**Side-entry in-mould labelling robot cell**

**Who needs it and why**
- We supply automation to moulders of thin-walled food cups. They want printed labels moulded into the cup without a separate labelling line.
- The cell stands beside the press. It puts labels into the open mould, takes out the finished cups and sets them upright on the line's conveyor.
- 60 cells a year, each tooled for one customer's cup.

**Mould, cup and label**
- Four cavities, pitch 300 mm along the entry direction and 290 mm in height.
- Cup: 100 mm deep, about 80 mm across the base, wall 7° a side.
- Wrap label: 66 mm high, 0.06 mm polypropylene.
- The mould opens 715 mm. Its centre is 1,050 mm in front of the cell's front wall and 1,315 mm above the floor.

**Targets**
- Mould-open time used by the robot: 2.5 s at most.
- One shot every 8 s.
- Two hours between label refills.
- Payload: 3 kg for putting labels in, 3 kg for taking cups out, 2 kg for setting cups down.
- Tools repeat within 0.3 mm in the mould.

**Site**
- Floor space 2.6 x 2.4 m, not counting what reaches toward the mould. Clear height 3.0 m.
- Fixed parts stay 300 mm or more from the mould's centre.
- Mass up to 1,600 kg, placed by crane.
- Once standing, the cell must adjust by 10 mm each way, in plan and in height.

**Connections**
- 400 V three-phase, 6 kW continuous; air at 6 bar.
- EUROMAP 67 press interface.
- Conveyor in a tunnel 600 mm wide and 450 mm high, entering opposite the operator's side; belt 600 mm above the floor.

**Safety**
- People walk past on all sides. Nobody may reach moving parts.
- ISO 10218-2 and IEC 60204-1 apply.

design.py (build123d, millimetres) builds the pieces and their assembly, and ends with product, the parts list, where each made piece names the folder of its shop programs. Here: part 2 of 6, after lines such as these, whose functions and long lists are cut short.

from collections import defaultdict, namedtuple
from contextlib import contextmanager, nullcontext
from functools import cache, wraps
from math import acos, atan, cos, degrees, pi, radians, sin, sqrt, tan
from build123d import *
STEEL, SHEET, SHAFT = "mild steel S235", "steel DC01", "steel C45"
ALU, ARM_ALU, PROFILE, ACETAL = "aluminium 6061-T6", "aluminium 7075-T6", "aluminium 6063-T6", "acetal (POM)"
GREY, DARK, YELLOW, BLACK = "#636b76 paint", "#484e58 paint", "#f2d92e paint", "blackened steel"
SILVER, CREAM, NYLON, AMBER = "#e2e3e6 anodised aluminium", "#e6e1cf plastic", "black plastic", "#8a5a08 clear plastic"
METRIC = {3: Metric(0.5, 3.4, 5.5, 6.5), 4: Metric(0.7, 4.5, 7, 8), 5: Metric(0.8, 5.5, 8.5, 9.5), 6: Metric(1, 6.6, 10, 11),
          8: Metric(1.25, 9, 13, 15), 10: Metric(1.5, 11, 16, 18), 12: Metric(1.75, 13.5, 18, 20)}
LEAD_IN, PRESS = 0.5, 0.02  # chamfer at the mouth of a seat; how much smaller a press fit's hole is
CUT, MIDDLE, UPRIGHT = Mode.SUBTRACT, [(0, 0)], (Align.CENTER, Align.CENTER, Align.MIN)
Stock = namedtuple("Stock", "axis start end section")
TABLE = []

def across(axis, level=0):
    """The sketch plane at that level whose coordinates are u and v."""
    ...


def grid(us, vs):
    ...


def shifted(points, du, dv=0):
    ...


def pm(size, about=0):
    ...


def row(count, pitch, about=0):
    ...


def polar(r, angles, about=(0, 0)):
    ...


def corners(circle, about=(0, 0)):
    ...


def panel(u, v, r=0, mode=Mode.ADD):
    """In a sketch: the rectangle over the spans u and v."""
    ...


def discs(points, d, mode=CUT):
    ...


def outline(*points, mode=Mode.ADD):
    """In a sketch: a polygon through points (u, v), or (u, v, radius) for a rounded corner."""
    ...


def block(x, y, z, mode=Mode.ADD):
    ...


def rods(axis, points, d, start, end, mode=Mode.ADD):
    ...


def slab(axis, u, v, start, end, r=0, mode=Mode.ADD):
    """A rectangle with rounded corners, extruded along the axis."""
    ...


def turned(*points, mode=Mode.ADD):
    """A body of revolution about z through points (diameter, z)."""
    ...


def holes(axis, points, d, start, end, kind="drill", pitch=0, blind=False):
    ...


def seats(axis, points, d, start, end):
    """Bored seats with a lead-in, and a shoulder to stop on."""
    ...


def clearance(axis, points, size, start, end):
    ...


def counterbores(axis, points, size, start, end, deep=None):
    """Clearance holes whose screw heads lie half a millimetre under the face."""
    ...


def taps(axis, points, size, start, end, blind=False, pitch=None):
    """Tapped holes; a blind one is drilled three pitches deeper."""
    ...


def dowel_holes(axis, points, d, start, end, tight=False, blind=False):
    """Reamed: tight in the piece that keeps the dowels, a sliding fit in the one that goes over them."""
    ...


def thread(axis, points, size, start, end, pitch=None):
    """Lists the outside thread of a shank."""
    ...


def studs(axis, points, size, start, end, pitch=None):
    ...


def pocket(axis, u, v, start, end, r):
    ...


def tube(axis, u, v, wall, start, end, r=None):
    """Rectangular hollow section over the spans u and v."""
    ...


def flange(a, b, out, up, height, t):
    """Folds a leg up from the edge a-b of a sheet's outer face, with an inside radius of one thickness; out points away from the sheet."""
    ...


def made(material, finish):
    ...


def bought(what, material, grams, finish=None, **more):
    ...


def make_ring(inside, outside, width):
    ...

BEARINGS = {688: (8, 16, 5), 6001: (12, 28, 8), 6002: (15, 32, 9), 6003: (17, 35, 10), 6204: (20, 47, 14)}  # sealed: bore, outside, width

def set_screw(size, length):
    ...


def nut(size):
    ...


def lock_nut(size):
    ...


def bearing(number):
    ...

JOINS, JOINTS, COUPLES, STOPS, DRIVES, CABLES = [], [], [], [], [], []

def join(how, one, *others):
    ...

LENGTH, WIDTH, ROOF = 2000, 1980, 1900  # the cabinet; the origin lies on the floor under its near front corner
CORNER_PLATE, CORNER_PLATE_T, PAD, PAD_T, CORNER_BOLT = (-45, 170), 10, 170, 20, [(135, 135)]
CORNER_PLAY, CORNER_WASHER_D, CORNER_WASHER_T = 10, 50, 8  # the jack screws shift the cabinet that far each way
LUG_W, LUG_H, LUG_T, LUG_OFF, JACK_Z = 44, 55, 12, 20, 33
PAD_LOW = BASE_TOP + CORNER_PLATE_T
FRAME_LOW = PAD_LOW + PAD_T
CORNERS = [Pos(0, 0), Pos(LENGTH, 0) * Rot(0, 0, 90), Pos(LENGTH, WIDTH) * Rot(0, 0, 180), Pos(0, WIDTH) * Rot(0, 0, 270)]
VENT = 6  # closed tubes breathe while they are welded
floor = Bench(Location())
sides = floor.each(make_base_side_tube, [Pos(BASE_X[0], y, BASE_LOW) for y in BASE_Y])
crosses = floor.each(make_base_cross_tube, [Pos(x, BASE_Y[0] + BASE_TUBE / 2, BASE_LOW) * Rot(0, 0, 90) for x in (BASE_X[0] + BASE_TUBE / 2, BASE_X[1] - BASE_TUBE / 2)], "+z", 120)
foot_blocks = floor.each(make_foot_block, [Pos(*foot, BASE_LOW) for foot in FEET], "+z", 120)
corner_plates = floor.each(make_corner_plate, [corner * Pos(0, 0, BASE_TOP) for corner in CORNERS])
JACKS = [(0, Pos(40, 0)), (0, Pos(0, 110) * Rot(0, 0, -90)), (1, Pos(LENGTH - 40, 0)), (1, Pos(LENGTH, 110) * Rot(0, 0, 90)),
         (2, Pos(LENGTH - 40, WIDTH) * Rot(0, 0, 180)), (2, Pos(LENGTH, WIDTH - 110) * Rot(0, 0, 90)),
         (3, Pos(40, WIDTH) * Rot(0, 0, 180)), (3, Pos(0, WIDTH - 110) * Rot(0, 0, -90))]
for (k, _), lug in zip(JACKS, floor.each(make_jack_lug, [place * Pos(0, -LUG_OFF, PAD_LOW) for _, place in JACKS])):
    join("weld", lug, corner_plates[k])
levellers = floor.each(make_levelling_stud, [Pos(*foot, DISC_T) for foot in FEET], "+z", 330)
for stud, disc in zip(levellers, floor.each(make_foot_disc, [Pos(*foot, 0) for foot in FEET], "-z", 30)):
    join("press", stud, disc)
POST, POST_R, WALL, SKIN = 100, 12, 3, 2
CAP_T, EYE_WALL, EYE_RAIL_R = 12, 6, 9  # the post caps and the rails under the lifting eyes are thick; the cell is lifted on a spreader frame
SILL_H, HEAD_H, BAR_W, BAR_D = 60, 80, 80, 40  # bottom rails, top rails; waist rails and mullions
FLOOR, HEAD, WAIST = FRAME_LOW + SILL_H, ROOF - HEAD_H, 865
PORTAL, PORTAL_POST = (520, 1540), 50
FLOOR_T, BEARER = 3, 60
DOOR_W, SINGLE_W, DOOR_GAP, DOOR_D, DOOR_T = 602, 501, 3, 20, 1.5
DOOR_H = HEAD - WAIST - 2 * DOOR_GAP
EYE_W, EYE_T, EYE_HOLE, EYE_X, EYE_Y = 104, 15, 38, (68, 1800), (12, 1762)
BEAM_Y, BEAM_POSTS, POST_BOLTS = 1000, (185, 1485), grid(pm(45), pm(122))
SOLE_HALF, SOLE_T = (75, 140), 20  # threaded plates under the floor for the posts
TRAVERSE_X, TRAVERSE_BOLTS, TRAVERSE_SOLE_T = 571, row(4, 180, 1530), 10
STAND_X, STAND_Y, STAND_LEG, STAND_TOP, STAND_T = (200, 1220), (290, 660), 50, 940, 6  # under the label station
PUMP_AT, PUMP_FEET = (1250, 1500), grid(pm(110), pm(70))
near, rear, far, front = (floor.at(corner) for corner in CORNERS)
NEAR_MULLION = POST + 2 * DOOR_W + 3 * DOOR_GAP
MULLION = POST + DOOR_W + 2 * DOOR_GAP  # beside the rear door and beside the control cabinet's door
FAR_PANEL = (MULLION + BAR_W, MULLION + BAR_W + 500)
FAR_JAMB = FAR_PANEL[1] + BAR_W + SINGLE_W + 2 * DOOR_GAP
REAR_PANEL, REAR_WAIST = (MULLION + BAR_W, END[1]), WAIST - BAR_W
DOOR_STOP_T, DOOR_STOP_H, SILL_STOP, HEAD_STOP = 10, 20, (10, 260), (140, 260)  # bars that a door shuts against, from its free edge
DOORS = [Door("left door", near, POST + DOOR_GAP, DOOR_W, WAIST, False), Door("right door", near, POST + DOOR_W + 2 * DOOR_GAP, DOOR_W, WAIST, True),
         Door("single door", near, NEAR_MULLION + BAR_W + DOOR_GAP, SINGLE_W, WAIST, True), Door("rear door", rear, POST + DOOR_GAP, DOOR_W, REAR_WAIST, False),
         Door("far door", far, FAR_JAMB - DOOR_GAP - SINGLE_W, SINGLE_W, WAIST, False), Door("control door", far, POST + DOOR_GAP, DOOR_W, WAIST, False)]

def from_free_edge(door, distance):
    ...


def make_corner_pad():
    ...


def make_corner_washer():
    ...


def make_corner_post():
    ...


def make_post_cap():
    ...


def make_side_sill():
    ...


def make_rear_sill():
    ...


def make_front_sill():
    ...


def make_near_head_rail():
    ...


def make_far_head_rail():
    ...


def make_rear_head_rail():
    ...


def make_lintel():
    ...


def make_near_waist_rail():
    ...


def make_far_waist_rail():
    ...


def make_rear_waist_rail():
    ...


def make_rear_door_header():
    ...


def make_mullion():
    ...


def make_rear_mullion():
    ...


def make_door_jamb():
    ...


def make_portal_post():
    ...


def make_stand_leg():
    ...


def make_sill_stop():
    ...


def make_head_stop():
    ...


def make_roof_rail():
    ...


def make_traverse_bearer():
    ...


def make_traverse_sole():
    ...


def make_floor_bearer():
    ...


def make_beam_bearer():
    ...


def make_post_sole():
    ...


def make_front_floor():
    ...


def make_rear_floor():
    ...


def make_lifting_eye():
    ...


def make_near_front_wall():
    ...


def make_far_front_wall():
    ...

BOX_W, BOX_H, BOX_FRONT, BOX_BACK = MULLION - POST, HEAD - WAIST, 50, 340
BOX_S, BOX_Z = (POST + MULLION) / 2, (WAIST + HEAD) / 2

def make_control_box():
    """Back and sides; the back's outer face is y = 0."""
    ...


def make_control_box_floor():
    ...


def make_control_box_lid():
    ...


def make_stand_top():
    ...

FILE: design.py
# ---------------------------------------------------------------- the cabinet is welded up (MIG, ground flush outside), painted and set on the base
with floor.aside("cabinet", "+z", 120):
    pads = floor.each(make_corner_pad, [corner * Pos(0, 0, PAD_LOW) for corner in CORNERS])
    posts = floor.each(make_corner_post, [corner * Pos(0, 0, FRAME_LOW) for corner in CORNERS])
    caps = floor.each(make_post_cap, [corner * Pos(0, 0, ROOF - CAP_T) for corner in CORNERS])
    walls = near, rear, far, front
    sills = [wall.put(make, Pos(0, 0, FRAME_LOW), "-y", 120) for wall, make in zip(walls, (make_side_sill, make_rear_sill, make_side_sill, make_front_sill))]
    heads = [wall.put(make, Pos(0, 0, HEAD), "-y", 120) for wall, make in zip(walls, (make_near_head_rail, make_rear_head_rail, make_far_head_rail, make_lintel))]
    waists = [wall.put(make, Pos(0, 0, top - BAR_W), "-y", 60)
              for wall, make, top in zip(walls, (make_near_waist_rail, make_rear_waist_rail, make_far_waist_rail), (WAIST, REAR_WAIST, WAIST))]
    for k, post in enumerate(posts):
        join("weld", post, pads[k], caps[k], sills[k], sills[k - 1], heads[k], heads[k - 1], *waists[max(k - 1, 0):k + 1])
    bearers = floor.each(make_floor_bearer, [Pos(0, y, FLOOR - FLOOR_T) for y in (*STAND_Y, PUMP_AT[1])], "+z", 80)
    bearers += floor.each(make_beam_bearer, [Pos(0, y, FLOOR - FLOOR_T) for y in pm(SOLE_HALF[1] + BEARER / 2, BEAM_Y)], "+z", 80)
    for sole in floor.each(make_post_sole, [Pos(x, BEAM_Y, FLOOR - FLOOR_T) for x in BEAM_POSTS]):
        join("weld", sole, *bearers[-2:])
    for bearer in bearers:
        join("weld", bearer, sills[1], sills[3])
    floors = [floor.put(make, Pos(0, 0, FLOOR)) for make in (make_front_floor, make_rear_floor)]
    for sheet in floors:
        join("weld", sheet, *bearers)
    legs = floor.each(make_stand_leg, [Pos(x - STAND_LEG / 2, y - STAND_LEG / 2, FLOOR) for x, y in grid(STAND_X, STAND_Y)])
    join("weld", floor.put(make_stand_top, Pos(0, 0, STAND_TOP)), *legs)
    for k, leg in enumerate(legs):
        join("weld", leg, floors[k // 2])
    roof_rails = floor.each(make_roof_rail, [Pos(x, 0, HEAD) for x in (LENGTH / 2, EYE_X[1])]) + [floor.put(make_traverse_bearer, Pos(TRAVERSE_X, 0, ROOF - TRAVERSE_SOLE_T))]
    join("weld", floor.put(make_traverse_sole, Pos(TRAVERSE_X, 0, ROOF - TRAVERSE_SOLE_T)), roof_rails[2])
    for rail in roof_rails:
        join("weld", rail, heads[0], heads[2])
    portal_posts = front.each(make_portal_post, [Pos(WIDTH - y, 0, FLOOR) for y in (PORTAL[0], PORTAL[1] + PORTAL_POST)], "-y", 120)
    for post, make, corner in zip(portal_posts, (make_near_front_wall, make_far_front_wall), (posts[0], posts[3])):
        join("weld", post, sills[3], heads[3])
        join("weld", floor.put(make, Pos(0, 0, FRAME_LOW), "-x"), post, corner, sills[3], heads[3])
    bars = []
    for k, make, s, z in ((0, make_mullion, NEAR_MULLION, WAIST), (1, make_rear_mullion, MULLION, REAR_WAIST), (2, make_mullion, MULLION, WAIST),
                          (2, make_mullion, FAR_PANEL[1], WAIST), (2, make_door_jamb, FAR_JAMB, WAIST)):
        bars.append(walls[k].put(make, Pos(s, 0, z), "-y", 60))
        join("weld", bars[-1], waists[k], heads[k])
    header = rear.put(make_rear_door_header, Pos(0, 0, HEAD - BAR_W), "-y")
    join("weld", header, posts[1], bars[1])
    DOOR_HEADS = heads[0], heads[0], heads[0], header, heads[2], heads[2]
    sill_stops = [d.wall.put(make_sill_stop, Pos(from_free_edge(d, sum(SILL_STOP) / 2), 0, d.sill), "-y", 40) for d in DOORS]
    for d, lintel, stop in zip(DOORS, DOOR_HEADS, sill_stops):
        join("weld", stop, waists[walls.index(d.wall)])
        join("weld", d.wall.put(make_head_stop, Pos(from_free_edge(d, sum(HEAD_STOP) / 2), 0, d.sill + DOOR_H + 2 * DOOR_GAP - DOOR_STOP_H), "-y", 40), lintel)
    for eye, seat in zip(floor.each(make_lifting_eye, [Pos(x, y, ROOF) for x, y in grid(EYE_X, EYE_Y)]), (caps[0], heads[3], heads[0], roof_rails[1])):
        join("weld", eye, seat)
    control = far.at(Pos(BOX_S, 0, BOX_Z))
    with control.aside("control box", "+y", 340):
        box = control.put(make_control_box, Pos(0, BOX_BACK, 0) * Rot(0, 0, 180))
        join("weld", box, control.put(make_control_box_floor, Pos(0, 0, -BOX_H / 2), "-z"), control.put(make_control_box_lid, Pos(0, 0, BOX_H / 2 - SKIN)))
    join("weld", box, posts[2], bars[2])
for corner in CORNERS:
    floor.at(corner).fit(make_corner_washer, "+z", FRAME_LOW, CORNER_BOLT, 120)
    floor.at(corner).screws(12, 40, "+z", FRAME_LOW + CORNER_WASHER_T, CORNER_BOLT, travel=120)
for k, (_, place) in enumerate(JACKS):
    jack, tip = floor.at(place * Pos(0, 0, PAD_LOW + JACK_Z)), -SKIN * (k in (1, 7))
    jack.fit(set_screw(12, 60), "-y", tip - 60, MIDDLE, 65)
    jack.fit(nut(12), "-y", -LUG_OFF - LUG_T, MIDDLE, 35)

DOOR_JAMBS = posts[0], bars[0], posts[1], posts[1], bars[3], posts[2]

# ================================================================ bought drive parts, shared by the axes; their sizes are catalogue sizes
# A motor or gearbox has its mounting face on z = 0 and its shaft toward -z.
Servo = namedtuple("Servo", "flange pilot circle screw shaft reach length key rotor")
SERVO_3KW, SERVO_750W, SERVO_400W = Servo(130, 110, 145, 8, 22, 55, 215, 6, 58), Servo(80, 70, 90, 6, 19, 35, 145, 6, 40), Servo(60, 50, 70, 5, 14, 30, 80, 5, 37)
SERVO_EAR, ENCODER_H = 10, 16
Gearbox = namedtuple("Gearbox", "size pilot circle screw collar shoulder shaft reach key end_screw length servo")
GEARBOX_115 = Gearbox(120, 80, 130, 8, 45, 18, 32, 77, 10, 10, 150, SERVO_3KW)
GEARBOX_80 = Gearbox(80, 60, 70, 6, 30, 12, 20, 50, 6, 6, 100, SERVO_750W)
GEARBOX_85 = Gearbox(86, 60, 100, 6, 30, 12, 20, 50, 6, 6, 68, SERVO_400W)
GEAR_RATIO, GEAR_EFFICIENCY = 5, 0.95
Guide = namedtuple("Guide", "w h screw sunk block_w block_l top holes_w holes_l block_screw block_tap")
GUIDE_25, GUIDE_20, GUIDE_15 = Guide(23, 22, 6, 9, 48, 84, 40, 35, 35, 6, 8), Guide(20, 17.5, 5, 8.5, 44, 77.5, 30, 32, 36, 5, 6), Guide(15, 15, 4, 5.3, 34, 61.4, 28, 26, 26, 4, 5)
RAIL_PITCH, SEAT_DEEP = 60, 0.5  # a rail on a tube lies in a milled seat, which is masked from paint


def keyed_shaft(d, key, start, end):
    rods("z", MIDDLE, d, start, end)
    block((0, d / 2 + key * 0.4), pm(key / 2), (start + 2, end - 4))


def keyway_depth(d, key):
    return d / 2 + key * 0.4 + 0.3


def keyed_bore(d, key, start, end):
    rods("z", MIDDLE, d, start, end, CUT)
    block((0, keyway_depth(d, key)), pm(key / 2), (start, end), CUT)


def servo_section(s, level):
    """The square body, its corners cut back for the screws."""
    with BuildSketch(Plane.XY.offset(level)) as sketch:
        Rectangle(s.flange, s.flange)
        discs(corners(s.circle), METRIC[s.screw].head + 2)
        Circle(s.circle / 2, mode=Mode.INTERSECT)
    return sketch.sketch


def servo_stator(s):
    with BuildPart() as part:
        slab("z", pm(s.flange / 2), pm(s.flange / 2), 0, SERVO_EAR, 4)
        extrude(servo_section(s, SERVO_EAR), amount=s.length - SERVO_EAR)
        rods("z", MIDDLE, s.pilot, -3, 0)
        rods("z", MIDDLE, s.shaft + 0.1, -3, s.length, CUT)
        rods("z", MIDDLE, s.rotor + 1, 16, s.length - 16, CUT)
        clearance("z", corners(s.circle), s.screw, SERVO_EAR, 0)
    return part.part


def servo_encoder(s):
    with BuildPart() as part:
        extrude(servo_section(s, s.length), amount=ENCODER_H)
        block((s.flange / 2, s.flange / 2 + 7), pm(9), (s.length + 1, s.length + 13))  # socket
    return part.part


def servo_rotor(s):
    with BuildPart() as part:
        keyed_shaft(s.shaft, s.key, -s.reach, 0)
        rods("z", MIDDLE, s.shaft, 0, s.length - 1)
        rods("z", MIDDLE, s.rotor, 16.1, s.length - 16.1)
    return part.part


def gearbox_case(g):
    s, through = g.servo, g.circle > 1.1 * g.size
    with BuildPart() as part:
        slab("z", pm(g.size / 2), pm(g.size / 2), 0, 32, 6)
        rods("z", MIDDLE, s.flange - 8, 32, g.length - 14)
        slab("z", pm(s.flange / 2), pm(s.flange / 2), g.length - 14, g.length, 4)
        rods("z", MIDDLE, g.pilot, -3, 0)
        rods("z", MIDDLE, s.pilot, g.length - 3.5, g.length, CUT)
        rods("z", MIDDLE, g.collar + 0.1, -3, g.length, CUT)
        rods("z", MIDDLE, g.collar + 12.1, 8, g.length - 6, CUT)
        taps("z", corners(s.circle), s.screw, g.length, g.length - 14)
        clearance("z", corners(g.circle), g.screw, 32, 0) if through else taps("z", corners(g.circle), g.screw, 0, 18)
    return part.part


def gearbox_output(g):
    with BuildPart() as part:
        keyed_shaft(g.shaft, g.key, -g.reach, -g.shoulder)
        rods("z", MIDDLE, g.collar, -g.shoulder, 8.1)
        rods("z", MIDDLE, g.collar + 12, 8.1, 24)  # planet carrier
        taps("z", MIDDLE, g.end_screw, -g.reach, 20 - g.reach)
    return part.part


def gearbox_input(g):
    with BuildPart() as part:
        rods("z", MIDDLE, g.collar + 12, 24.1, g.length - 6.1)  # sun gear and clamping hub
        keyed_bore(g.servo.shaft, g.servo.key, g.length - g.servo.reach - 1, g.length)
    return part.part


def rail(g, count):
    """Along x about its middle, on z = 0."""
    with BuildPart() as part:
        extrude(rail_section(g, -count * RAIL_PITCH / 2), amount=count * RAIL_PITCH)
        counterbores("z", grid(row(count, RAIL_PITCH), [0]), g.screw, g.h, 0, g.sunk)
    return part.part


def rail_section(g, level, play=0):
    with BuildSketch(across("x", level)) as sketch:
        panel(pm(g.w / 2 + play), (0, g.h + play))
        for side in (-1, 1):
            panel((side * (g.w / 2 - 2 + play), side * g.w), (0.3 * g.h + play, 0.62 * g.h - play), mode=CUT)
    return sketch.sketch


def block_holes(g, x=0, y=0):
    return grid(pm(g.holes_l / 2, x), pm(g.holes_w / 2, y))


def rail_block(g):
    with BuildPart() as part:
        block(pm(g.block_l / 2 - 11), pm(g.block_w / 2), (4.5, g.top))
        block(pm(g.block_l / 2), pm(g.block_w / 2 - 0.5), (4.5, g.top - 1))  # end caps with wipers
        extrude(rail_section(g, -g.block_l, 0.02), amount=2 * g.block_l, mode=CUT)
        taps("z", block_holes(g), g.block_screw, g.top, g.top - g.block_tap)
    return part.part


def pulley_d(teeth, pitch):
    """Over the teeth: the belt's cords run a little outside."""
    return round(teeth * pitch / pi - (1.8 if pitch == 10 else 1.2), 1)


def timing_pulley(teeth, pitch, width, bore, key=0, hub=(0, 0), set_at=0, pin_at=0, rims=True):
    """Toothed from z = 0 to width between two rims; its hub (diameter, length) lies beyond the upper rim."""
    d, rim = pulley_d(teeth, pitch), pitch / 5
    top = width + rim + hub[1]
    with BuildPart() as part:
        with BuildSketch():
            Circle(d / 2)
            with PolarLocations(d / 2, teeth):
                Rectangle(0.48 * pitch, 0.54 * pitch, mode=CUT)
        extrude(amount=width)
        for level in (-rim, width) * rims:
            rods("z", MIDDLE, d + 3 + 2 * rim, level, level + rim)
        if hub[1]:
            rods("z", MIDDLE, hub[0], width, top)
        keyed_bore(bore, key, -rim, top) if key else rods("z", MIDDLE, bore, -rim, top, CUT)
        if set_at:
            taps("x", [(0, set_at)], 4, -hub[0] / 2, 0.3 - bore / 2)
        if pin_at:
            rods("x", [(0, pin_at)], 4, -hub[0], hub[0], CUT)
    return part.part


def belt(d1, d2, span, width, t):
    """Round a wheel at the origin and one at span along x, from z = 0 to width."""
    slant = degrees(acos((d1 - d2) / 2 / span))
    with BuildPart() as part:
        with BuildSketch():
            for grow, mode in ((t, Mode.ADD), (0, CUT)):
                outline(*polar(d1 / 2 + grow, (slant, -slant)), *polar(d2 / 2 + grow, (-slant, slant), (span, 0)), mode=mode)
                discs(MIDDLE, d1 + 2 * grow, mode)
                discs([(span, 0)], d2 + 2 * grow, mode)
        extrude(amount=width)
    return part.part


def idler(d, width, rim, number):
    """A rimmed roller for two bearings, which stand against its middle rib."""
    bore, outside, wide = BEARINGS[number]
    top, step, seat = width + 2 * rim, round(d + 3 + 2 * rim), outside - (PRESS if outside > 20 else PRESS / 2)
    with BuildPart() as part:
        turned((seat + 2 * LEAD_IN, 0), (step, 0), (step, rim), (d, rim), (d, top - rim), (step, top - rim), (step, top), (seat + 2 * LEAD_IN, top), (seat, top - LEAD_IN),
               (seat, top - wide), (outside - 3, top - wide), (outside - 3, wide), (seat, wide), (seat, LEAD_IN))
    return part.part


def end_washer(d, size, t=3):
    with BuildPart() as part:
        turned((METRIC[size].clear, 0), (d, 0), (d, t), (METRIC[size].clear, t))
    return part.part


@made(SHAFT, BLACK)
def make_end_washer():
    return end_washer(28, 6)


def fit_servo(bench, parts, rotor_body, length=0):
    """Puts a motor on the bench's z = 0, with screws of that length; gives its stator and rotor."""
    s, stator, encoder, rotor = parts
    names = bench.unit([(stator, Location()), (encoder, Location()), (rotor, Location(), rotor_body)], "+z", s.reach + 5)
    if length:
        bench.screws(s.screw, length, "+z", SERVO_EAR, corners(s.circle), travel=s.length + ENCODER_H + length)
    return names[0], names[2]


def fit_gearbox(bench, name, parts, grip=0, length=0):
    """Puts a gearbox on a plate of that grip; its output and its input turn on joints of their own."""
    g, case, output, sun = parts
    names = bench.unit([(case, Location()), (output, Location(), f"{name} output"), (sun, Location(), f"{name} rotor")], "+z", g.reach + 5)
    if grip:
        bench.screws(g.screw, length, "-z", grip, corners(g.circle))
    bench.joint(f"{name} output", "hinge", bench.body, "+z")
    bench.joint(f"{name} rotor", "hinge", bench.body, "+z")
    COUPLES.append({"follows": f"{name} rotor", "drive": f"{name} output", "ratio": GEAR_RATIO, "between": [names[2], names[1]], "unit": True})
    return names


def fit_bearing(bench, number, place, inner_body, outer_body, way, travel=30):
    inner, outer = bearing(number)
    return bench.unit([(inner, place, inner_body), (outer, place, outer_body)], way, travel)


def idler_sleeve(number, length):
    bore, outside, wide = BEARINGS[number]
    return make_ring(bore + 0.1, round(bore + 0.3 * (outside - bore), 1), length - 2 * wide)


def fit_idler(bench, name, make, sleeve, number, length, travel=60):
    """Presses two bearings, with a sleeve between them, into an idler that lies from z = 0 to length, and brings it in."""
    wide = BEARINGS[number][2]
    with bench.aside(name, "+z", travel):
        wheel = bench.at(body=name).put(make)
        join("press", wheel, fit_bearing(bench, number, Location(), bench.body, name, "-z")[1])
        bench.put(sleeve, Pos(0, 0, wide), travel=length)
        join("press", wheel, fit_bearing(bench, number, Pos(0, 0, length - wide), bench.body, name, "+z")[1])
    bench.joint(name, "hinge", bench.body, "+z")
    return wheel


def drive(joint, motor, torque, ratio, radius, speed, brake=False):
    """A slide's drive from its motor's rated torque (N m), the gearing, and the pitch radius of the pulley or pinion."""
    force = torque * ratio * GEAR_EFFICIENCY / radius * 1000
    DRIVES.append({"joint": joint, "by": list(motor), "rated": round(force), "peak": round(3 * force), "speed": speed, "brake": brake})


# ================================================================ entry axis; the datum lies on the middle line of the beam's top, at the cabinet's front
BEAM_W, BEAM_H, BEAM_WALL, BEAM_TOP, BEAM_X, BEAM_END_T = 200, 150, 6, 1044, (-688, 1605), 20
POST_PLATE, POST_PLATE_T = (pm(115), pm(140)), 15
POST_LENGTH = BEAM_TOP - BEAM_H - FLOOR - 3 * POST_PLATE_T
STRIP_W, STRIP_STOCK, STRIP_T, RAIL_Y, ENTRY_RAIL_HOLES, ENTRY_RAIL_X = 40, 10, 8, pm(60), 38, 460
ENTRY_RANGE = (-290, 1600)
ENTRY_TEETH, ENTRY_PITCH, ENTRY_BELT_W, ENTRY_BELT_T = 40, 10, 50, 2.5  # AT10
ENTRY_PULLEY_D, ENTRY_AXLE_Z, IDLER_X, DRIVE_X = pulley_d(ENTRY_TEETH, ENTRY_PITCH), -48, -595, 1720
BELT_TOP = ENTRY_AXLE_Z + ENTRY_PULLEY_D / 2 + ENTRY_BELT_T
FORK_IN, FORK_T, FORK_X, FORK_Z, TENSION_SCREWS = 37, 8, (-680, -565), (-143, -7), grid([0], (-30, -110))
CAP_SCREWS, NOSE_SCREWS = grid(pm(78), (-18, 18 - BEAM_H)), grid(pm(80), pm(28, -BEAM_H / 2))
# If the drive trips, the motor's spring brake stops the carriage short of the nose buffer, which takes jogging speed.
# Home lies close to the tail, so a safety shock absorber stands there; the carriage doesn't reach its rod at work.
BUFFER_Z, BUFFER_SCREWS, BUFFER_D, BUFFER_L = (32, 54), pm(12), 26, 20  # heights at the nose and, at the tail
DRIVE_PLATE_Y = (34, 49)
TAIL_POST_W, TAIL_POST_LAP = 50, 70  # welded into the corner between tail plate and drive plate
ABSORBER_D, ABSORBER_PITCH, ABSORBER_L, ABSORBER_HEAD_D, ABSORBER_HEAD_L = 33, 1.5, 140, 25, 32
TRAY_X, TRAY_Y, TRAY_Z, TRAY_ARMS = (420, 1720), (-200, -130), -22, row(3, 560, 1020)  # for the main chain
MAIN_ANCHOR_X, END_LINK_SCREWS, CHAIN_RISE = 535, grid([-14], pm(14)), 17  # the chain's fixed end, at mid-stroke; its middle above an end link's foot
HOME_SWITCH_X = 1450  # it sees the rear guide block when the tool is at home
CROSS_X, TOOL_Z = -320, 1316  # where the carriage stands
CLAMP_X, CLAMP_HALF, CLAMP_SCREWS = (60, 260), 35.5, grid(row(6, 34, 160), pm(30))  # ten teeth hold each end of the belt


@made(STEEL, DARK)
def make_beam_post():
    with BuildPart() as part:
        tube("z", pm(BEAM_H / 2), pm(BEAM_W / 2), BEAM_WALL, 0, POST_LENGTH)
        holes("x", [(0, 120)], VENT, BEAM_H / 2, BEAM_H / 2 - BEAM_WALL)
    return part.part


@made(STEEL, DARK)
def make_post_plate():
    with BuildPart() as part:
        slab("z", *POST_PLATE, 0, POST_PLATE_T, 8)
        clearance("z", POST_BOLTS, 10, POST_PLATE_T, 0)
    return part.part


@made(STEEL, DARK)
def make_post_gusset():
    with BuildPart() as part:
        with BuildSketch(across("y", -4)):
            outline((0, 0), (36, 0), (36, -10), (8, -70), (0, -70))
        extrude(amount=-8)
    return part.part


@made(STEEL, DARK)
def make_beam_pad():
    with BuildPart() as part:
        slab("z", *POST_PLATE, 0, POST_PLATE_T, 8)
        taps("z", POST_BOLTS, 10, 0, POST_PLATE_T)
    return part.part


@made(STEEL, DARK)
def make_beam():
    with BuildPart() as part:
        tube("x", pm(BEAM_W / 2), (-BEAM_H, 0), BEAM_WALL, *BEAM_X)
        pocket("z", (BEAM_X[0] - 10, IDLER_X + 75), pm(35), 0, -BEAM_WALL, 8)  # the idler stands through the top
        taps("y", grid([x + dx for x in TRAY_ARMS for dx in pm(14)], [TRAY_Z - 40]), 6, -BEAM_W / 2, BEAM_WALL - BEAM_W / 2)
        taps("y", grid(pm(10, HOME_SWITCH_X), [-30]), 5, BEAM_W / 2, BEAM_W / 2 - BEAM_WALL)
    return part.part


@made(STEEL, DARK)
def make_rail_strip():
    """Both strips are milled and tapped in one setting on the welded, stress-relieved beam; the rail bears against the shoulder."""
    half = ENTRY_RAIL_HOLES * RAIL_PITCH / 2
    with BuildPart() as part:
        block(pm(half), pm(STRIP_W / 2), (0, STRIP_STOCK))
        pocket("z", pm(half + 10), (-GUIDE_25.w / 2, STRIP_W / 2 + 8), STRIP_STOCK, STRIP_T, 7)
        taps("z", grid(row(ENTRY_RAIL_HOLES, RAIL_PITCH), [0]), 6, STRIP_T, 0)
        TABLE.append(Stock("x", -half, half, {"type": "rect"}))
    return part.part


@made(STEEL, DARK)
def make_nose_plate():
    with BuildPart() as part:
        slab("x", pm(BEAM_W / 2), (1 - BEAM_H, 0), -BEAM_END_T, 0, 2 * BEAM_WALL)
        counterbores("x", TENSION_SCREWS, 10, -BEAM_END_T, 0)
        counterbores("x", NOSE_SCREWS, 8, -BEAM_END_T, 0)
        taps("x", CAP_SCREWS, 5, -BEAM_END_T, 0)
        taps("z", grid([-BEAM_END_T / 2], BUFFER_SCREWS), 6, 0, -13, blind=True)
    return part.part


@made(STEEL, DARK)
def make_nose_block():
    with BuildPart() as part:
        slab("x", pm(14), pm(45), 0, BEAM_END_T)
        taps("x", grid([0], pm(28)), 8, 0, BEAM_END_T)
    return part.part


@made(STEEL, DARK)
def make_tail_plate():
    with BuildPart() as part:
        slab("x", pm(BEAM_W / 2), (-BEAM_H, 0), 0, BEAM_END_T, 2 * BEAM_WALL)
        slab("x", pm(30), pm(15, ENTRY_AXLE_Z - ENTRY_PULLEY_D / 2), 0, BEAM_END_T, 10, CUT)  # the belt's lower run
    return part.part


@made(STEEL, DARK)
def make_drive_plate():
    """About the pulley's axis."""
    back = BEAM_X[1] + BEAM_END_T - DRIVE_X
    with BuildPart() as part:
        with BuildSketch(across("y", DRIVE_PLATE_Y[0])):
            outline((back, -76), (70, -76, 15), (70, 70, 15), (-65, 70, 15), (back, 40))
        extrude(amount=DRIVE_PLATE_Y[0] - DRIVE_PLATE_Y[1])
        holes("y", MIDDLE, GEARBOX_115.pilot + 0.05, *DRIVE_PLATE_Y, "seat")
        counterbores("y", corners(GEARBOX_115.circle), 8, *DRIVE_PLATE_Y)
    return part.part


@made(SHEET, YELLOW)
def make_beam_cap():
    with BuildPart() as part:
        slab("x", pm(BEAM_W / 2), (-BEAM_H, 0), -SKIN, 0, 3)
        clearance("x", CAP_SCREWS, 5, -SKIN, 0)
    return part.part


@made(STEEL, BLACK)
def make_buffer_post():
    z = BUFFER_Z[0]
    with BuildPart() as part:
        slab("x", pm(20), (0, z + 14), *pm(BEAM_END_T / 2))
        counterbores("z", grid([0], BUFFER_SCREWS), 6, z + 14, 0, 10)
        taps("x", [(0, z)], 8, *pm(BEAM_END_T / 2))
    return part.part


@made(STEEL, DARK)
def make_tail_buffer_post():
    z = BUFFER_Z[1]
    with BuildPart() as part:
        slab("x", pm(TAIL_POST_W / 2), (-TAIL_POST_LAP, z + TAIL_POST_W / 2), 0, BEAM_END_T, 5)
        taps("x", [(0, z)], ABSORBER_D, 0, BEAM_END_T, pitch=ABSORBER_PITCH)
    return part.part


@bought("safety shock absorber M33x1.5 with fixed stop, stroke 48, 620 J", "steel", 600, BLACK)
def make_tail_absorber():  # drawn in one piece, with its rod pushed in
    with BuildPart() as part:
        rods("z", MIDDLE, ABSORBER_HEAD_D, 0, ABSORBER_HEAD_L)
        studs("z", MIDDLE, ABSORBER_D, ABSORBER_HEAD_L, ABSORBER_L, ABSORBER_PITCH)
    return part.part


@bought("round lock nut M33x1.5", "steel", 20, BLACK)
def make_tail_absorber_nut():
    with BuildPart() as part:
        rods("z", MIDDLE, 40, 0, 6.5)
        taps("z", MIDDLE, ABSORBER_D, 0, 6.5, pitch=ABSORBER_PITCH)
    return part.part


@bought("urethane buffer 26 x 20, M8 stud", "TPU", 20, "black rubber")
def make_buffer():
    with BuildPart() as part:
        turned((0, 0), (BUFFER_D, 0), (BUFFER_D, BUFFER_L - 3), (BUFFER_D - 6, BUFFER_L), (0, BUFFER_L))
        studs("z", MIDDLE, 8, 0, -15)
    return part.part


@made(STEEL, "zinc steel")
def make_fork_cheek():
    with BuildPart() as part:
        slab("y", (FORK_X[0] + 12, FORK_X[1]), FORK_Z, 0, FORK_T)
        clearance("y", [(IDLER_X, ENTRY_AXLE_Z)], 10, FORK_T, 0)
    return part.part


@made(STEEL, "zinc steel")
def make_fork_back():
    with BuildPart() as part:
        slab("x", pm(FORK_IN + FORK_T + 8), FORK_Z, FORK_X[0], FORK_X[0] + 12, 6)
        taps("x", TENSION_SCREWS, 10, FORK_X[0], FORK_X[0] + 12)
    return part.part


@made(ALU, "black anodised aluminium")
def make_entry_idler():
    return idler(ENTRY_PULLEY_D, ENTRY_BELT_W + 6, 2, 6204)


@made(SHAFT, BLACK)
def make_entry_idler_sleeve():
    return idler_sleeve(6204, ENTRY_BELT_W + 10)


@made(SHAFT, BLACK)
def make_entry_idler_axle():
    with BuildPart() as part:
        turned((0, -FORK_IN), (18, -FORK_IN), (19.98, 1 - FORK_IN), (19.98, FORK_IN - 1), (18, FORK_IN), (0, FORK_IN))
        for side in (-1, 1):
            taps("z", MIDDLE, 10, side * FORK_IN, side * (FORK_IN - 15), blind=True)
    return part.part


@made(SHAFT, BLACK)
def make_axle_collar():
    return make_ring(20.05, 26, FORK_IN - ENTRY_BELT_W / 2 - 5)


@made(SHAFT, BLACK)
def make_large_end_washer():
    return end_washer(45, 10, 5)


@made(STEEL, DARK)
def make_tray_arm():
    """Stands out from the beam's near side under the chain's tray."""
    reach = -TRAY_Y[0] - BEAM_W / 2
    with BuildPart() as part:
        block(pm(25), (-reach, -2 * WALL), (-WALL, 0))
        flange((-25, -2 * WALL, 0), (25, -2 * WALL, 0), "+y", "-z", 55, WALL)
        clearance("y", grid(pm(14), [-38]), 6, -WALL, 0)
        clearance("z", [(0, sum(TRAY_Y) / 2 + BEAM_W / 2)], 5, 0, -WALL)
    return part.part


def chain_tray(length, width, screws, anchor):
    """Along x about its middle, open upward."""
    with BuildPart() as part:
        block(pm(length / 2), pm(width / 2 - 2 * SKIN), (0, SKIN))
        for side, out in ((-1, "-y"), (1, "+y")):
            flange((-length / 2, side * (width / 2 - 2 * SKIN), 0), (length / 2, side * (width / 2 - 2 * SKIN), 0), out, "+z", 22, SKIN)
        clearance("z", grid(screws, [0]), 5, SKIN, 0)
        clearance("z", anchor, 4, SKIN, 0)
    return part.part


@made(SHEET, DARK)
def make_main_chain_tray():
    middle = sum(TRAY_X) / 2
    return chain_tray(TRAY_X[1] - TRAY_X[0], TRAY_Y[1] - TRAY_Y[0], [x - middle for x in TRAY_ARMS], shifted(END_LINK_SCREWS, MAIN_ANCHOR_X - middle))

def end_link():
    """The last link of the main chain, on its foot; the links run on toward +x."""
    with BuildPart() as part:
        block((0, 60), pm(30), (0, 2 * CHAIN_RISE))
        block((0, 60), pm(26), (4, 2 * CHAIN_RISE - 4), CUT)
        block((-26, 0), pm(30), (0, 3))
        clearance("z", END_LINK_SCREWS, 4, 3, 0)
    return part.part


MAIN_CHAIN = "energy chain 34 x 60, R100, 1380 long, with end links and strain relief combs"


@bought(MAIN_CHAIN, "PA6", 55, NYLON)
def make_main_chain_fixed_end():
    return end_link()


@bought(MAIN_CHAIN, "PA6", 55, NYLON)
def make_main_chain_moving_end():  # the links between the two ends roll with the carriage, and are drawn with the cables
    return end_link()


@made(STEEL, "zinc steel")
def make_switch_plate():
    with BuildPart() as part:
        slab("y", pm(18), (-42, 45), 0, 4, 4)
        clearance("y", grid(pm(10), [-30]), 5, 4, 0)
        taps("y", [(0, 30)], 12, 4, 0, pitch=1)
    return part.part


@bought("inductive proximity switch M12x1, range 4 mm, 24 V PNP", "brass C360", 30, "nickel")
def make_proximity_switch():
    with BuildPart() as part:
        studs("z", MIDDLE, 12, -14, 30, 1)
        rods("z", MIDDLE, 8, 30, 38)
    return part.part


@bought("linear guide HGR25 with HGH25CA blocks", "steel", 7300)
def make_entry_rail():
    return rail(GUIDE_25, ENTRY_RAIL_HOLES)


@bought("linear guide HGR25 with HGH25CA blocks", "steel", 510, BLACK)
def make_entry_block():
    return rail_block(GUIDE_25)


@bought("AC servo motor 3 kW 400 V, 9.55 N m, 3000 rpm, 24 V spring brake 16 N m, 23-bit absolute encoder", "aluminium", 9500)
def make_entry_motor_stator():
    return servo_stator(SERVO_3KW)


@bought("AC servo motor 3 kW 400 V, 9.55 N m, 3000 rpm, 24 V spring brake 16 N m, 23-bit absolute encoder", "PA6", 300, NYLON)
def make_entry_motor_encoder():
    return servo_encoder(SERVO_3KW)


@bought("AC servo motor 3 kW 400 V, 9.55 N m, 3000 rpm, 24 V spring brake 16 N m, 23-bit absolute encoder", "steel", 3000)
def make_entry_motor_rotor():
    return servo_rotor(SERVO_3KW)


@bought("planetary gearbox 115, 5:1", "steel", 5750)
def make_entry_gearbox_case():
    return gearbox_case(GEARBOX_115)


@bought("planetary gearbox 115, 5:1", "steel", 950)
def make_entry_gearbox_output():
    return gearbox_output(GEARBOX_115)


@bought("planetary gearbox 115, 5:1", "steel", 900)
def make_entry_gearbox_input():
    return gearbox_input(GEARBOX_115)


@bought("timing pulley 40 AT10, 56 wide, bore 32 with keyway", "steel", 4800)
def make_entry_pulley():
    return timing_pulley(ENTRY_TEETH, ENTRY_PITCH, ENTRY_BELT_W + 6, GEARBOX_115.shaft, GEARBOX_115.key)


@bought("belt clamp plate AT10 for 50 mm", "aluminium", 360)
def make_entry_belt_clamp():
    with BuildPart() as part:
        block(CLAMP_X, pm(CLAMP_HALF), (-10, ENTRY_BELT_T))
        block(CLAMP_X, pm(26), (0, ENTRY_BELT_T), CUT)
        for x in row(20, ENTRY_PITCH, sum(CLAMP_X) / 2):
            block(pm(2.5, x), pm(26), (-2.5, 0), CUT)
        taps("z", CLAMP_SCREWS, 5, ENTRY_BELT_T, -10)
    return part.part


@bought("timing belt 50 AT10, steel cords", "TPU", 1500, "black rubber")
def make_entry_belt():  # cut from the roll, its ends meeting in the clamp; drawn closed and without teeth
    return belt(ENTRY_PULLEY_D, ENTRY_PULLEY_D, DRIVE_X - IDLER_X, ENTRY_BELT_W, ENTRY_BELT_T)


beam = floor.at(Pos(0, BEAM_Y, BEAM_TOP))
for x in BEAM_POSTS:
    foot = floor.at(Pos(x, BEAM_Y, FLOOR))
    with foot.aside(f"post at {x}", "+z", 60):
        plates = [foot.put(make_post_plate)]
        column = foot.put(make_beam_post, Pos(0, 0, POST_PLATE_T))
        plates.append(foot.put(make_post_plate, Pos(0, 0, POST_PLATE_T + POST_LENGTH)))
        join("weld", column, *plates)
        for gusset in foot.each(make_post_gusset, [Rot(0, 0, turn) * Pos(BEAM_H / 2, y, POST_PLATE_T + POST_LENGTH) for turn in (0, 180) for y in pm(70)], "-z", 30):
            join("weld", gusset, column, plates[1])
    foot.screws(10, 35, "+z", POST_PLATE_T, POST_BOLTS)

ALONG_Y = Rot(-90, 0, 0)  # turns a piece's z to +y
with beam.aside("beam", [(0, 0, 20), (-2000, 0, 0)]):
    girder = beam.put(make_beam)
    join("weld", girder, *beam.each(make_rail_strip, [Pos(ENTRY_RAIL_X, y, 0) for y in RAIL_Y]))
    join("weld", girder, *beam.each(make_beam_pad, [Pos(x, 0, -BEAM_H - POST_PLATE_T) for x in BEAM_POSTS], "-z"))
    join("weld", girder, *beam.each(make_nose_block, [Pos(BEAM_X[0], y, -BEAM_H / 2) for y in pm(80)], "-x"))
    tail = beam.put(make_tail_plate, Pos(BEAM_X[1], 0, 0), "+x")
    drive_plate = beam.put(make_drive_plate, Pos(DRIVE_X, 0, ENTRY_AXLE_Z), "+x")
    join("weld", tail, girder, drive_plate)
    tail_post = beam.at(Pos(BEAM_X[1] + BEAM_END_T, DRIVE_PLATE_Y[1] + TAIL_POST_W / 2, 0))
    join("weld", tail_post.put(make_tail_buffer_post, way="+y"), tail, drive_plate)
for x in BEAM_POSTS:
    beam.at(Pos(x, 0, 0)).screws(10, 30, "-z", -BEAM_H - 2 * POST_PLATE_T, POST_BOLTS)

entry_rails = beam.each(make_entry_rail, [Pos(ENTRY_RAIL_X, y, STRIP_T) for y in RAIL_Y], "+z", 40)
beam.screws(6, 20, "+z", STRIP_T + GUIDE_25.h - GUIDE_25.sunk, grid(row(ENTRY_RAIL_HOLES, RAIL_PITCH, ENTRY_RAIL_X), RAIL_Y), travel=60)

nose = beam.at(Pos(IDLER_X, -ENTRY_BELT_W / 2 - 5, ENTRY_AXLE_Z) * ALONG_Y)
with beam.aside("idler fork", "-x", 200):
    join("weld", beam.put(make_fork_back), *beam.each(make_fork_cheek, [Pos(0, y, 0) for y in (FORK_IN, -FORK_IN - FORK_T)], "+x"))
    with beam.aside("idler on its axle", "+x", 120):
        axle = nose.put(make_entry_idler_axle, Pos(0, 0, ENTRY_BELT_W / 2 + 5))
        entry_idler = fit_idler(nose, "entry idler", make_entry_idler, make_entry_idler_sleeve, 6204, ENTRY_BELT_W + 10, 80)
        nose.put(make_axle_collar, Pos(0, 0, ENTRY_BELT_W + 10))
        nose.put(make_axle_collar, Rot(180, 0, 0), "-z")
    for side, way in ((-1, "-y"), (1, "+y")):
        beam.screws(10, 20, way, side * (FORK_IN + FORK_T), [(IDLER_X, ENTRY_AXLE_Z)])
beam.put(make_nose_plate, Pos(BEAM_X[0], 0, 0), "-x")
beam.screws(8, 25, "-x", BEAM_X[0] - BEAM_END_T + 8.5, NOSE_SCREWS)
beam.screws(10, 30, "-x", BEAM_X[0] - BEAM_END_T + 10.5, TENSION_SCREWS)
beam.put(make_beam_cap, Pos(BEAM_X[0] - BEAM_END_T, 0, 0), "-x")
beam.screws(5, 10, "-x", BEAM_X[0] - BEAM_END_T - SKIN, CAP_SCREWS, "button")

head = beam.at(Pos(DRIVE_X, DRIVE_PLATE_Y[1], ENTRY_AXLE_Z) * ALONG_Y)
fit_gearbox(head, "entry", (GEARBOX_115, make_entry_gearbox_case, make_entry_gearbox_output, make_entry_gearbox_input), DRIVE_PLATE_Y[0] + 8.5 - DRIVE_PLATE_Y[1], 20)
entry_motor = fit_servo(head.at(Pos(0, 0, GEARBOX_115.length)), (SERVO_3KW, make_entry_motor_stator, make_entry_motor_encoder, make_entry_motor_rotor), "entry rotor", 20)
output = head.at(Pos(0, 0, -GEARBOX_115.shoulder - ENTRY_BELT_W - 10), "entry output")
entry_pulley = output.put(make_entry_pulley, Pos(0, 0, 2), "-z", 70)
output.fit(make_large_end_washer, "-z", 0, MIDDLE)
output.screws(10, 20, "-z", -5, MIDDLE)
entry_clamp = beam.at(Pos(CROSS_X, 0, 0), "entry").put(make_entry_belt_clamp, Pos(0, 0, BELT_TOP - ENTRY_BELT_T), travel=60)  # it lies under the belt
entry_belt = beam.put(make_entry_belt, Pos(IDLER_X, -ENTRY_BELT_W / 2, ENTRY_AXLE_Z) * ALONG_Y, None)
COUPLES.append({"follows": "entry idler", "drive": "entry output", "between": [entry_idler, entry_pulley], "belt": entry_belt})
drive("entry", entry_motor, 9.55, GEAR_RATIO, ENTRY_TEETH * ENTRY_PITCH / 2 / pi, 3600, brake=True)  # 30 m/s2 at peak for 53 kg and the turning parts

beam.each(make_tray_arm, [Pos(x, -BEAM_W / 2, TRAY_Z - SKIN) for x in TRAY_ARMS], "-y")
beam.screws(6, 12, "-y", -BEAM_W / 2 - WALL, grid([x + dx for x in TRAY_ARMS for dx in pm(14)], [TRAY_Z - 40]))
beam.put(make_main_chain_tray, Pos(sum(TRAY_X) / 2, sum(TRAY_Y) / 2, TRAY_Z - SKIN))
beam.screws(5, 12, "+z", TRAY_Z, grid(TRAY_ARMS, [sum(TRAY_Y) / 2]), "button")
beam.fit(nut(5), "-z", TRAY_Z - SKIN - WALL, grid(TRAY_ARMS, [sum(TRAY_Y) / 2]))
beam.put(make_switch_plate, Pos(HOME_SWITCH_X, BEAM_W / 2, 0), "+y")
beam.screws(5, 10, "+y", BEAM_W / 2 + 4, grid(pm(10, HOME_SWITCH_X), [-30]))
beam.fit(make_proximity_switch, "+y", BEAM_W / 2, [(HOME_SWITCH_X, 30)])
beam.fit(lock_nut(12), "+y", BEAM_W / 2 + 4, [(HOME_SWITCH_X, 30)], 40)


# ================================================================ carriage; the datum is the middle of the cross plate's front face, at the tool's height
DECK_LOW = BEAM_TOP + STRIP_T + GUIDE_25.top - TOOL_Z
DECK_T, DECK_X, DECK_HALF, ENTRY_BLOCKS = 12, (-58, 305), 92, grid((-5, 245), RAIL_Y)
DECK_TOP, DECK_MID = DECK_LOW + DECK_T, DECK_LOW + DECK_T / 2
DECK_SCREWS, DECK_DOWELS, CHEEK_DOWELS = grid(row(5, 58, 160), [DECK_MID]), grid(pm(135, 160), [DECK_MID]), pm(88)  # the dowels carry the head's moment
CLAMP_LOW = BEAM_TOP + BELT_TOP - TOOL_Z
STRIKER_T, STRIKER_H = 20, 25  # under the deck's front edge
STRIKER_X = DECK_X[0] + STRIKER_T / 2
CHEEK_T, CHEEK_ARC, CHEEK_R = 10, (80, -126), 235
CHEEK_RODS = polar(CHEEK_R - 16, (88, 64, 40), CHEEK_ARC) + [(298, -170)]
CHEEK_WINDOWS = [((186, 256), (-82, -34)), ((205, 266), (-190, -124)), ((100, 156), (-190, -118))]
CROSS_T, CROSS_HALF, CROSS_HIGH, CROSS_RAIL_Z, CROSS_RAIL_HOLES = 15, 265, 112, pm(33), 9
CROSS_RAIL_L = 520
CHEEK_SCREWS, COVER_SCREWS = grid(pm(DECK_HALF + CHEEK_T / 2), (-66, 0, 66)), grid([CROSS_T / 2], pm(70))
COVER_X, COVER_T, CROSS_STOP = (-26, 47), 3, 12
SHELF_X, SHELF_Y, SHELF_T, SHELF_SCREWS = (-120, 275), (-175, -88), 6, grid(row(3, 62, 129), [-DECK_HALF - CHEEK_T / 2])
HV_BOX, CASCADE, HV_DRIVER = (-105, 20), (50, 140), (140, 232)  # along the shelf
HV_Y, HV_GLANDS, SHELF_EARTH = (-170, -110), grid((-88, -20), [-140]), (258, -160)
CHAIN_LUG_X, CHAIN_LUG_Z, CHAIN_Y, CHAIN_END_X = (82, 260), -104, sum(TRAY_Y) / 2, 200
CHAIN_LUG_SCREWS = row(3, 70, sum(CHAIN_LUG_X) / 2)
CHAIN_Z = CHAIN_LUG_Z + 12 + CHAIN_RISE
HOLDER_T, HOLDER_SCREWS, HOLDER_REACH = 12, pm(17), 28
NEAR_HOSE_AT, FAR_HOSE_AT = (160, 48), (20, 66)  # on the near cheek (x, z); on the cross plate's back (y, z)
# The cross slides' drives: a 2:1 belt stage behind the cross plate turns an AT5 pulley in front of it
SLIDE_TEETH, STAGE_TEETH, SMALL_PITCH, SMALL_BELT_W, SMALL_BELT_T = 20, (20, 40), 5, 15, 1.5
SLIDE_PULLEY_D = pulley_d(SLIDE_TEETH, SMALL_PITCH)
SLIDE_HALF, GUSSET_T, JAW_T = 59, 12, 4
SLIDE_BELT_Z = SLIDE_HALF + GUSSET_T + JAW_T + SMALL_BELT_T + SLIDE_PULLEY_D / 2
SLIDE_BELT_X, SLIDE_IDLER_Y, SLIDE_SHAFT_Y, STAGE_CENTRES = -11, -215, 225, 73.3  # for a 300 mm belt; the motor slides in slots to tension it
SLIDE_MOTOR_Y, TAKE_UP, HUB_PIN = SLIDE_SHAFT_Y - STAGE_CENTRES, 3, 21  # an idler slides that far each way in its slot; a pulley's pin, from the belt's edge
MOTOR_PLATE_X, MOTOR_PLATE_T, STAGE_X = 45, 12, 18
MOTOR_SPACERS = grid((122, 250), pm(45))
SHAFT_D, SHAFT_BEARING, BEARING_W = BEARINGS[6002]
SHAFT_MID_D, SHAFT_PIN, SHAFT_AT = SHAFT_D + 2, 4, grid([SLIDE_SHAFT_Y], pm(SLIDE_BELT_Z))
SHAFT_FLOAT = 0.5  # between the shaft's shoulder and its rear bearing


@made(ALU, SILVER)
def make_carriage_deck():
    with BuildPart() as part:
        slab("z", DECK_X, pm(DECK_HALF), DECK_LOW, DECK_TOP)
        slab("z", (200, 285), pm(20), DECK_LOW, DECK_TOP, 10, CUT)
        slab("z", (-38, 40), pm(26), DECK_LOW, DECK_TOP, 10, CUT)
        clearance("z", [hole for at in ENTRY_BLOCKS for hole in block_holes(GUIDE_25, *at)], 6, DECK_TOP, DECK_LOW)
        clearance("z", CLAMP_SCREWS, 5, DECK_TOP, DECK_LOW)
        clearance("z", grid([STRIKER_X], BUFFER_SCREWS), 6, DECK_TOP, DECK_LOW)
        for side in (-1, 1):
            taps("y", DECK_SCREWS, 6, side * DECK_HALF, side * (DECK_HALF - 17), blind=True)
            dowel_holes("y", DECK_DOWELS, 6, side * DECK_HALF, side * (DECK_HALF - 12), tight=True, blind=True)
    return part.part


@made(ALU, "black anodised aluminium")
def make_buffer_striker():
    with BuildPart() as part:
        block(pm(STRIKER_T / 2), pm(20), (-STRIKER_H, 0))
        taps("z", grid([0], BUFFER_SCREWS), 6, 0, -STRIKER_H)
        TABLE.append(Stock("y", *pm(20), {"type": "rect"}))
    return part.part


@made(ALU, "black anodised aluminium")
def make_belt_saddle():
    """Its closed floor keeps the belt's teeth down in the clamp."""
    with BuildPart() as part:
        slab("z", CLAMP_X, pm(CLAMP_HALF), CLAMP_LOW, DECK_LOW, 3)
        pocket("z", (CLAMP_X[0] + 12, CLAMP_X[1] - 12), pm(18), DECK_LOW, CLAMP_LOW + 8, 10)
        clearance("z", CLAMP_SCREWS, 5, DECK_LOW, CLAMP_LOW)
    return part.part


@made(ALU, SILVER)
def make_carriage_cheek():
    """The rounded side plate; both sides take the same one."""
    with BuildPart() as part:
        with BuildSketch(across("y")):
            discs([CHEEK_ARC], 2 * CHEEK_R, Mode.ADD)
            panel((CHEEK_ARC[0], 400), (CHEEK_ARC[1], 200), mode=Mode.INTERSECT)
            outline((CROSS_T, DECK_LOW), (CHEEK_ARC[0] + CHEEK_R, DECK_LOW, 8), (CHEEK_ARC[0] + CHEEK_R, CHEEK_ARC[1]), CHEEK_ARC,
                    (CHEEK_ARC[0], CHEEK_ARC[1] + CHEEK_R), (CROSS_T, CHEEK_ARC[1] + CHEEK_R))
            for u, v in CHEEK_WINDOWS:
                panel(u, v, 12, CUT)
        extrude(amount=-CHEEK_T)
        clearance("y", CHEEK_RODS, 6, 0, CHEEK_T)
        clearance("y", DECK_SCREWS, 6, 0, CHEEK_T)
        dowel_holes("y", DECK_DOWELS, 6, 0, CHEEK_T)
        dowel_holes("x", grid([CHEEK_T / 2], CHEEK_DOWELS), 5, CROSS_T, CROSS_T + 12, tight=True, blind=True)
        clearance("y", grid(CHAIN_LUG_SCREWS, [CHAIN_LUG_Z + 6]), 5, 0, CHEEK_T)
        clearance("y", [(NEAR_HOSE_AT[0] + dx, NEAR_HOSE_AT[1]) for dx in HOLDER_SCREWS], 5, 0, CHEEK_T)
        taps("x", [(CHEEK_T / 2, z) for _, z in CHEEK_SCREWS[:3]], 5, CROSS_T, CROSS_T + 13, blind=True)
        taps("z", [(x, CHEEK_T / 2) for x, _ in SHELF_SCREWS], 5, DECK_LOW, DECK_LOW + 13, blind=True)
    return part.part


@made(ALU, SILVER)
def make_cheek_rod():
    with BuildPart() as part:
        turned((0, -DECK_HALF), (16, -DECK_HALF), (16, DECK_HALF), (0, DECK_HALF))
        for side in (-1, 1):
            taps("z", MIDDLE, 6, side * DECK_HALF, side * (DECK_HALF - 13), blind=True)
    return part.part


@made(ALU, SILVER)
def make_cross_plate():
    with BuildPart() as part:
        slab("x", pm(CROSS_HALF), pm(CROSS_HIGH), 0, CROSS_T, 6)
        for y in (-140, -45):
            slab("x", pm(28, y), (-100, -62), 0, CROSS_T, 10, CUT)
        slab("x", pm(28, -140), (62, 100), 0, CROSS_T, 10, CUT)
        taps("x", grid(row(CROSS_RAIL_HOLES, RAIL_PITCH), CROSS_RAIL_Z), 4, 0, CROSS_T)
        for z in pm(SLIDE_BELT_Z):
            slab("x", pm(4.5 + TAKE_UP, SLIDE_IDLER_Y), pm(4.5, z), 0, CROSS_T, 4.4, CUT)
        taps("x", MOTOR_SPACERS, 6, 0, CROSS_T)
        counterbores("x", CHEEK_SCREWS + [(FAR_HOSE_AT[0] + dy, FAR_HOSE_AT[1]) for dy in HOLDER_SCREWS], 5, 0, CROSS_T)
        dowel_holes("x", grid(pm(DECK_HALF + CHEEK_T / 2), CHEEK_DOWELS), 5, 0, CROSS_T)
        holes("x", SHAFT_AT, SHAFT_BEARING - 4, CROSS_T, 0)
        seats("x", SHAFT_AT, SHAFT_BEARING - PRESS, CROSS_T, CROSS_T - BEARING_W)
        for side in (-1, 1):
            taps("y", COVER_SCREWS, 5, side * CROSS_HALF, side * (CROSS_HALF - 10), blind=True)
    return part.part


@made("aluminium 5052-H32", YELLOW)
def make_cross_cover():
    with BuildPart() as part:
        slab("y", COVER_X, pm(CROSS_HIGH), -COVER_T, 0, 2)
        clearance("y", COVER_SCREWS, 5, -COVER_T, 0)
    return part.part


@made("rubber NBR", "black rubber")
def make_cross_stop():
    with BuildPart() as part:
        slab("y", (COVER_X[0], -GUIDE_15.h - 1), pm(50), 0, CROSS_STOP)
    return part.part


@made(ALU, SILVER)
def make_slide_motor_plate():
    motors = grid([SLIDE_MOTOR_Y], pm(SLIDE_BELT_Z))
    with BuildPart() as part:
        with BuildSketch(across("x")):
            panel((110, 260), pm(124), 8)
            panel((145, 230), pm(42), 12, CUT)
            for points, d in ((motors, SERVO_400W.pilot + 0.2), ([hole for at in motors for hole in corners(SERVO_400W.circle, at)], 6)):
                with Locations(*points):
                    SlotCenterToCenter(4, d, mode=CUT)
        extrude(amount=MOTOR_PLATE_T)
        holes("x", SHAFT_AT, SHAFT_BEARING - 4, 0, MOTOR_PLATE_T)
        seats("x", SHAFT_AT, SHAFT_BEARING - PRESS, 0, BEARING_W)
        clearance("x", MOTOR_SPACERS, 6, 0, MOTOR_PLATE_T)
    return part.part


@bought("hexagon spacer M6 x 30, male and female", STEEL, 20, "zinc steel")
def make_motor_spacer():
    with BuildPart() as part:
        with BuildSketch():
            RegularPolygon(5, 6, major_radius=False)
        extrude(amount=MOTOR_PLATE_X - CROSS_T)
        studs("z", MIDDLE, 6, 0, -10)
        taps("z", MIDDLE, 6, MOTOR_PLATE_X - CROSS_T, MOTOR_PLATE_X - CROSS_T - 11, blind=True)
    return part.part


@made(SHAFT, "steel")
def make_slide_shaft():
    """Its z is the carriage's x; a cross pin takes each pulley's torque; the front bearing is pressed on, the rear one floats."""
    with BuildPart() as part:
        seat, shoulder, end = CROSS_T - BEARING_W, MOTOR_PLATE_X - SHAFT_FLOAT, MOTOR_PLATE_X + BEARING_W
        turned((0, -27), (SHAFT_D - 1, -27), (SHAFT_D - 0.02, -26.5), (SHAFT_D - 0.02, seat - 1), (SHAFT_D + 0.01, seat), (SHAFT_D + 0.01, CROSS_T), (SHAFT_MID_D, CROSS_T),
               (SHAFT_MID_D, shoulder), (SHAFT_D - 0.01, shoulder), (SHAFT_D - 0.01, end - 0.5), (SHAFT_D - 1, end), (0, end))
        dowel_holes("x", [(0, SLIDE_BELT_X - SMALL_BELT_W + HUB_PIN)], SHAFT_PIN, *pm(SHAFT_D / 2), tight=True)
        dowel_holes("x", [(0, STAGE_X + HUB_PIN)], SHAFT_PIN, *pm(SHAFT_MID_D / 2), tight=True)
    return part.part


@made(ALU, SILVER)
def make_slide_idler():
    return idler(SLIDE_PULLEY_D, SMALL_BELT_W + 1, 1, 688)


@made(SHAFT, BLACK)
def make_slide_idler_sleeve():
    return idler_sleeve(688, SMALL_BELT_W + 3)


def idler_stub(foot, foot_d, journal, length, size, stud, end_screw):
    """A stub axle that a nut clamps in a plate's slot on z = 0, which tensions the belt; the bearings stand on its shoulder."""
    relief, top = size - 1.4 * METRIC[size].pitch, foot + length - 0.1
    with BuildPart() as part:
        turned((0, -stud), (size, -stud), (size, -3), (relief, -3), (relief, 0), (foot_d, 0), (foot_d, foot - 2), (journal + 2.5, foot - 2), (journal + 2.5, foot),
               (journal - 0.01, foot), (journal - 0.01, top - 0.5), (journal - 1, top), (0, top))
        thread("z", MIDDLE, size, -stud, -3)
        taps("z", MIDDLE, end_screw, top, top - 2.5 * end_screw, blind=True)
    return part.part


@made(SHAFT, BLACK)
def make_slide_idler_stub():
    return idler_stub(-SLIDE_BELT_X - 1.5, 20, 8, SMALL_BELT_W + 3, 8, 25, 4)


@made(SHAFT, BLACK)
def make_slide_idler_washer():
    return end_washer(10.5, 4, 1.5)


@bought("timing pulley 20 AT5, 16 wide, bore 15, with pin hole", "aluminium", 32)
def make_slide_pulley():
    return timing_pulley(SLIDE_TEETH, SMALL_PITCH, SMALL_BELT_W + 1, SHAFT_D, hub=(24, 8.5), pin_at=HUB_PIN + 0.5)


@bought("timing pulley 40 AT5, 16 wide, bore 17, with pin hole", "aluminium", 140)
def make_stage_wheel():
    return timing_pulley(STAGE_TEETH[1], SMALL_PITCH, SMALL_BELT_W + 1, SHAFT_MID_D, hub=(28, 8.5), pin_at=HUB_PIN + 0.5)


@bought("timing pulley 20 AT5, 16 wide, without rims, bore 14 with keyway", "aluminium", 30)
def make_stage_pinion():
    return timing_pulley(STAGE_TEETH[0], SMALL_PITCH, SMALL_BELT_W + 1, SERVO_400W.shaft, SERVO_400W.key, (26, 8.5), 21.5, rims=False)


@bought("timing belt 15 AT5, endless, 300 long", "TPU", 16, "black rubber")
def make_stage_belt():
    return belt(*[pulley_d(teeth, SMALL_PITCH) for teeth in STAGE_TEETH], STAGE_CENTRES, SMALL_BELT_W, SMALL_BELT_T)


@bought("timing belt 15 AT5, steel cords", "TPU", 50, "black rubber")
def make_slide_belt():
    return belt(SLIDE_PULLEY_D, SLIDE_PULLEY_D, SLIDE_SHAFT_Y - SLIDE_IDLER_Y, SMALL_BELT_W, SMALL_BELT_T)


@bought("AC servo motor 400 W 230 V, 1.27 N m, 3000 rpm, high inertia 0.68 kg cm2, 23-bit absolute encoder", "aluminium", 850)
def make_small_motor_stator():
    return servo_stator(SERVO_400W)


@bought("AC servo motor 400 W 230 V, 1.27 N m, 3000 rpm, high inertia 0.68 kg cm2, 23-bit absolute encoder", "PA6", 70, NYLON)
def make_small_motor_encoder():
    return servo_encoder(SERVO_400W)


@bought("AC servo motor 400 W 230 V, 1.27 N m, 3000 rpm, high inertia 0.68 kg cm2, 23-bit absolute encoder", "steel", 450)
def make_small_motor_rotor():
    return servo_rotor(SERVO_400W)


SMALL_MOTOR = SERVO_400W, make_small_motor_stator, make_small_motor_encoder, make_small_motor_rotor


@bought("linear guide HGR15 with HGH15CA blocks", "steel", 750)
def make_cross_rail():
    with BuildPart() as part:
        extrude(rail_section(GUIDE_15, -CROSS_RAIL_L / 2), amount=CROSS_RAIL_L)
        counterbores("z", grid(row(CROSS_RAIL_HOLES, RAIL_PITCH), [0]), GUIDE_15.screw, GUIDE_15.h, 0, GUIDE_15.sunk)
    return part.part


@bought("linear guide HGR15 with HGH15CA blocks", "steel", 180, BLACK)
def make_cross_block():
    return rail_block(GUIDE_15)


def hv_screws(span):
    return grid(pm(25, sum(span) / 2), [HV_Y[1] - 14])
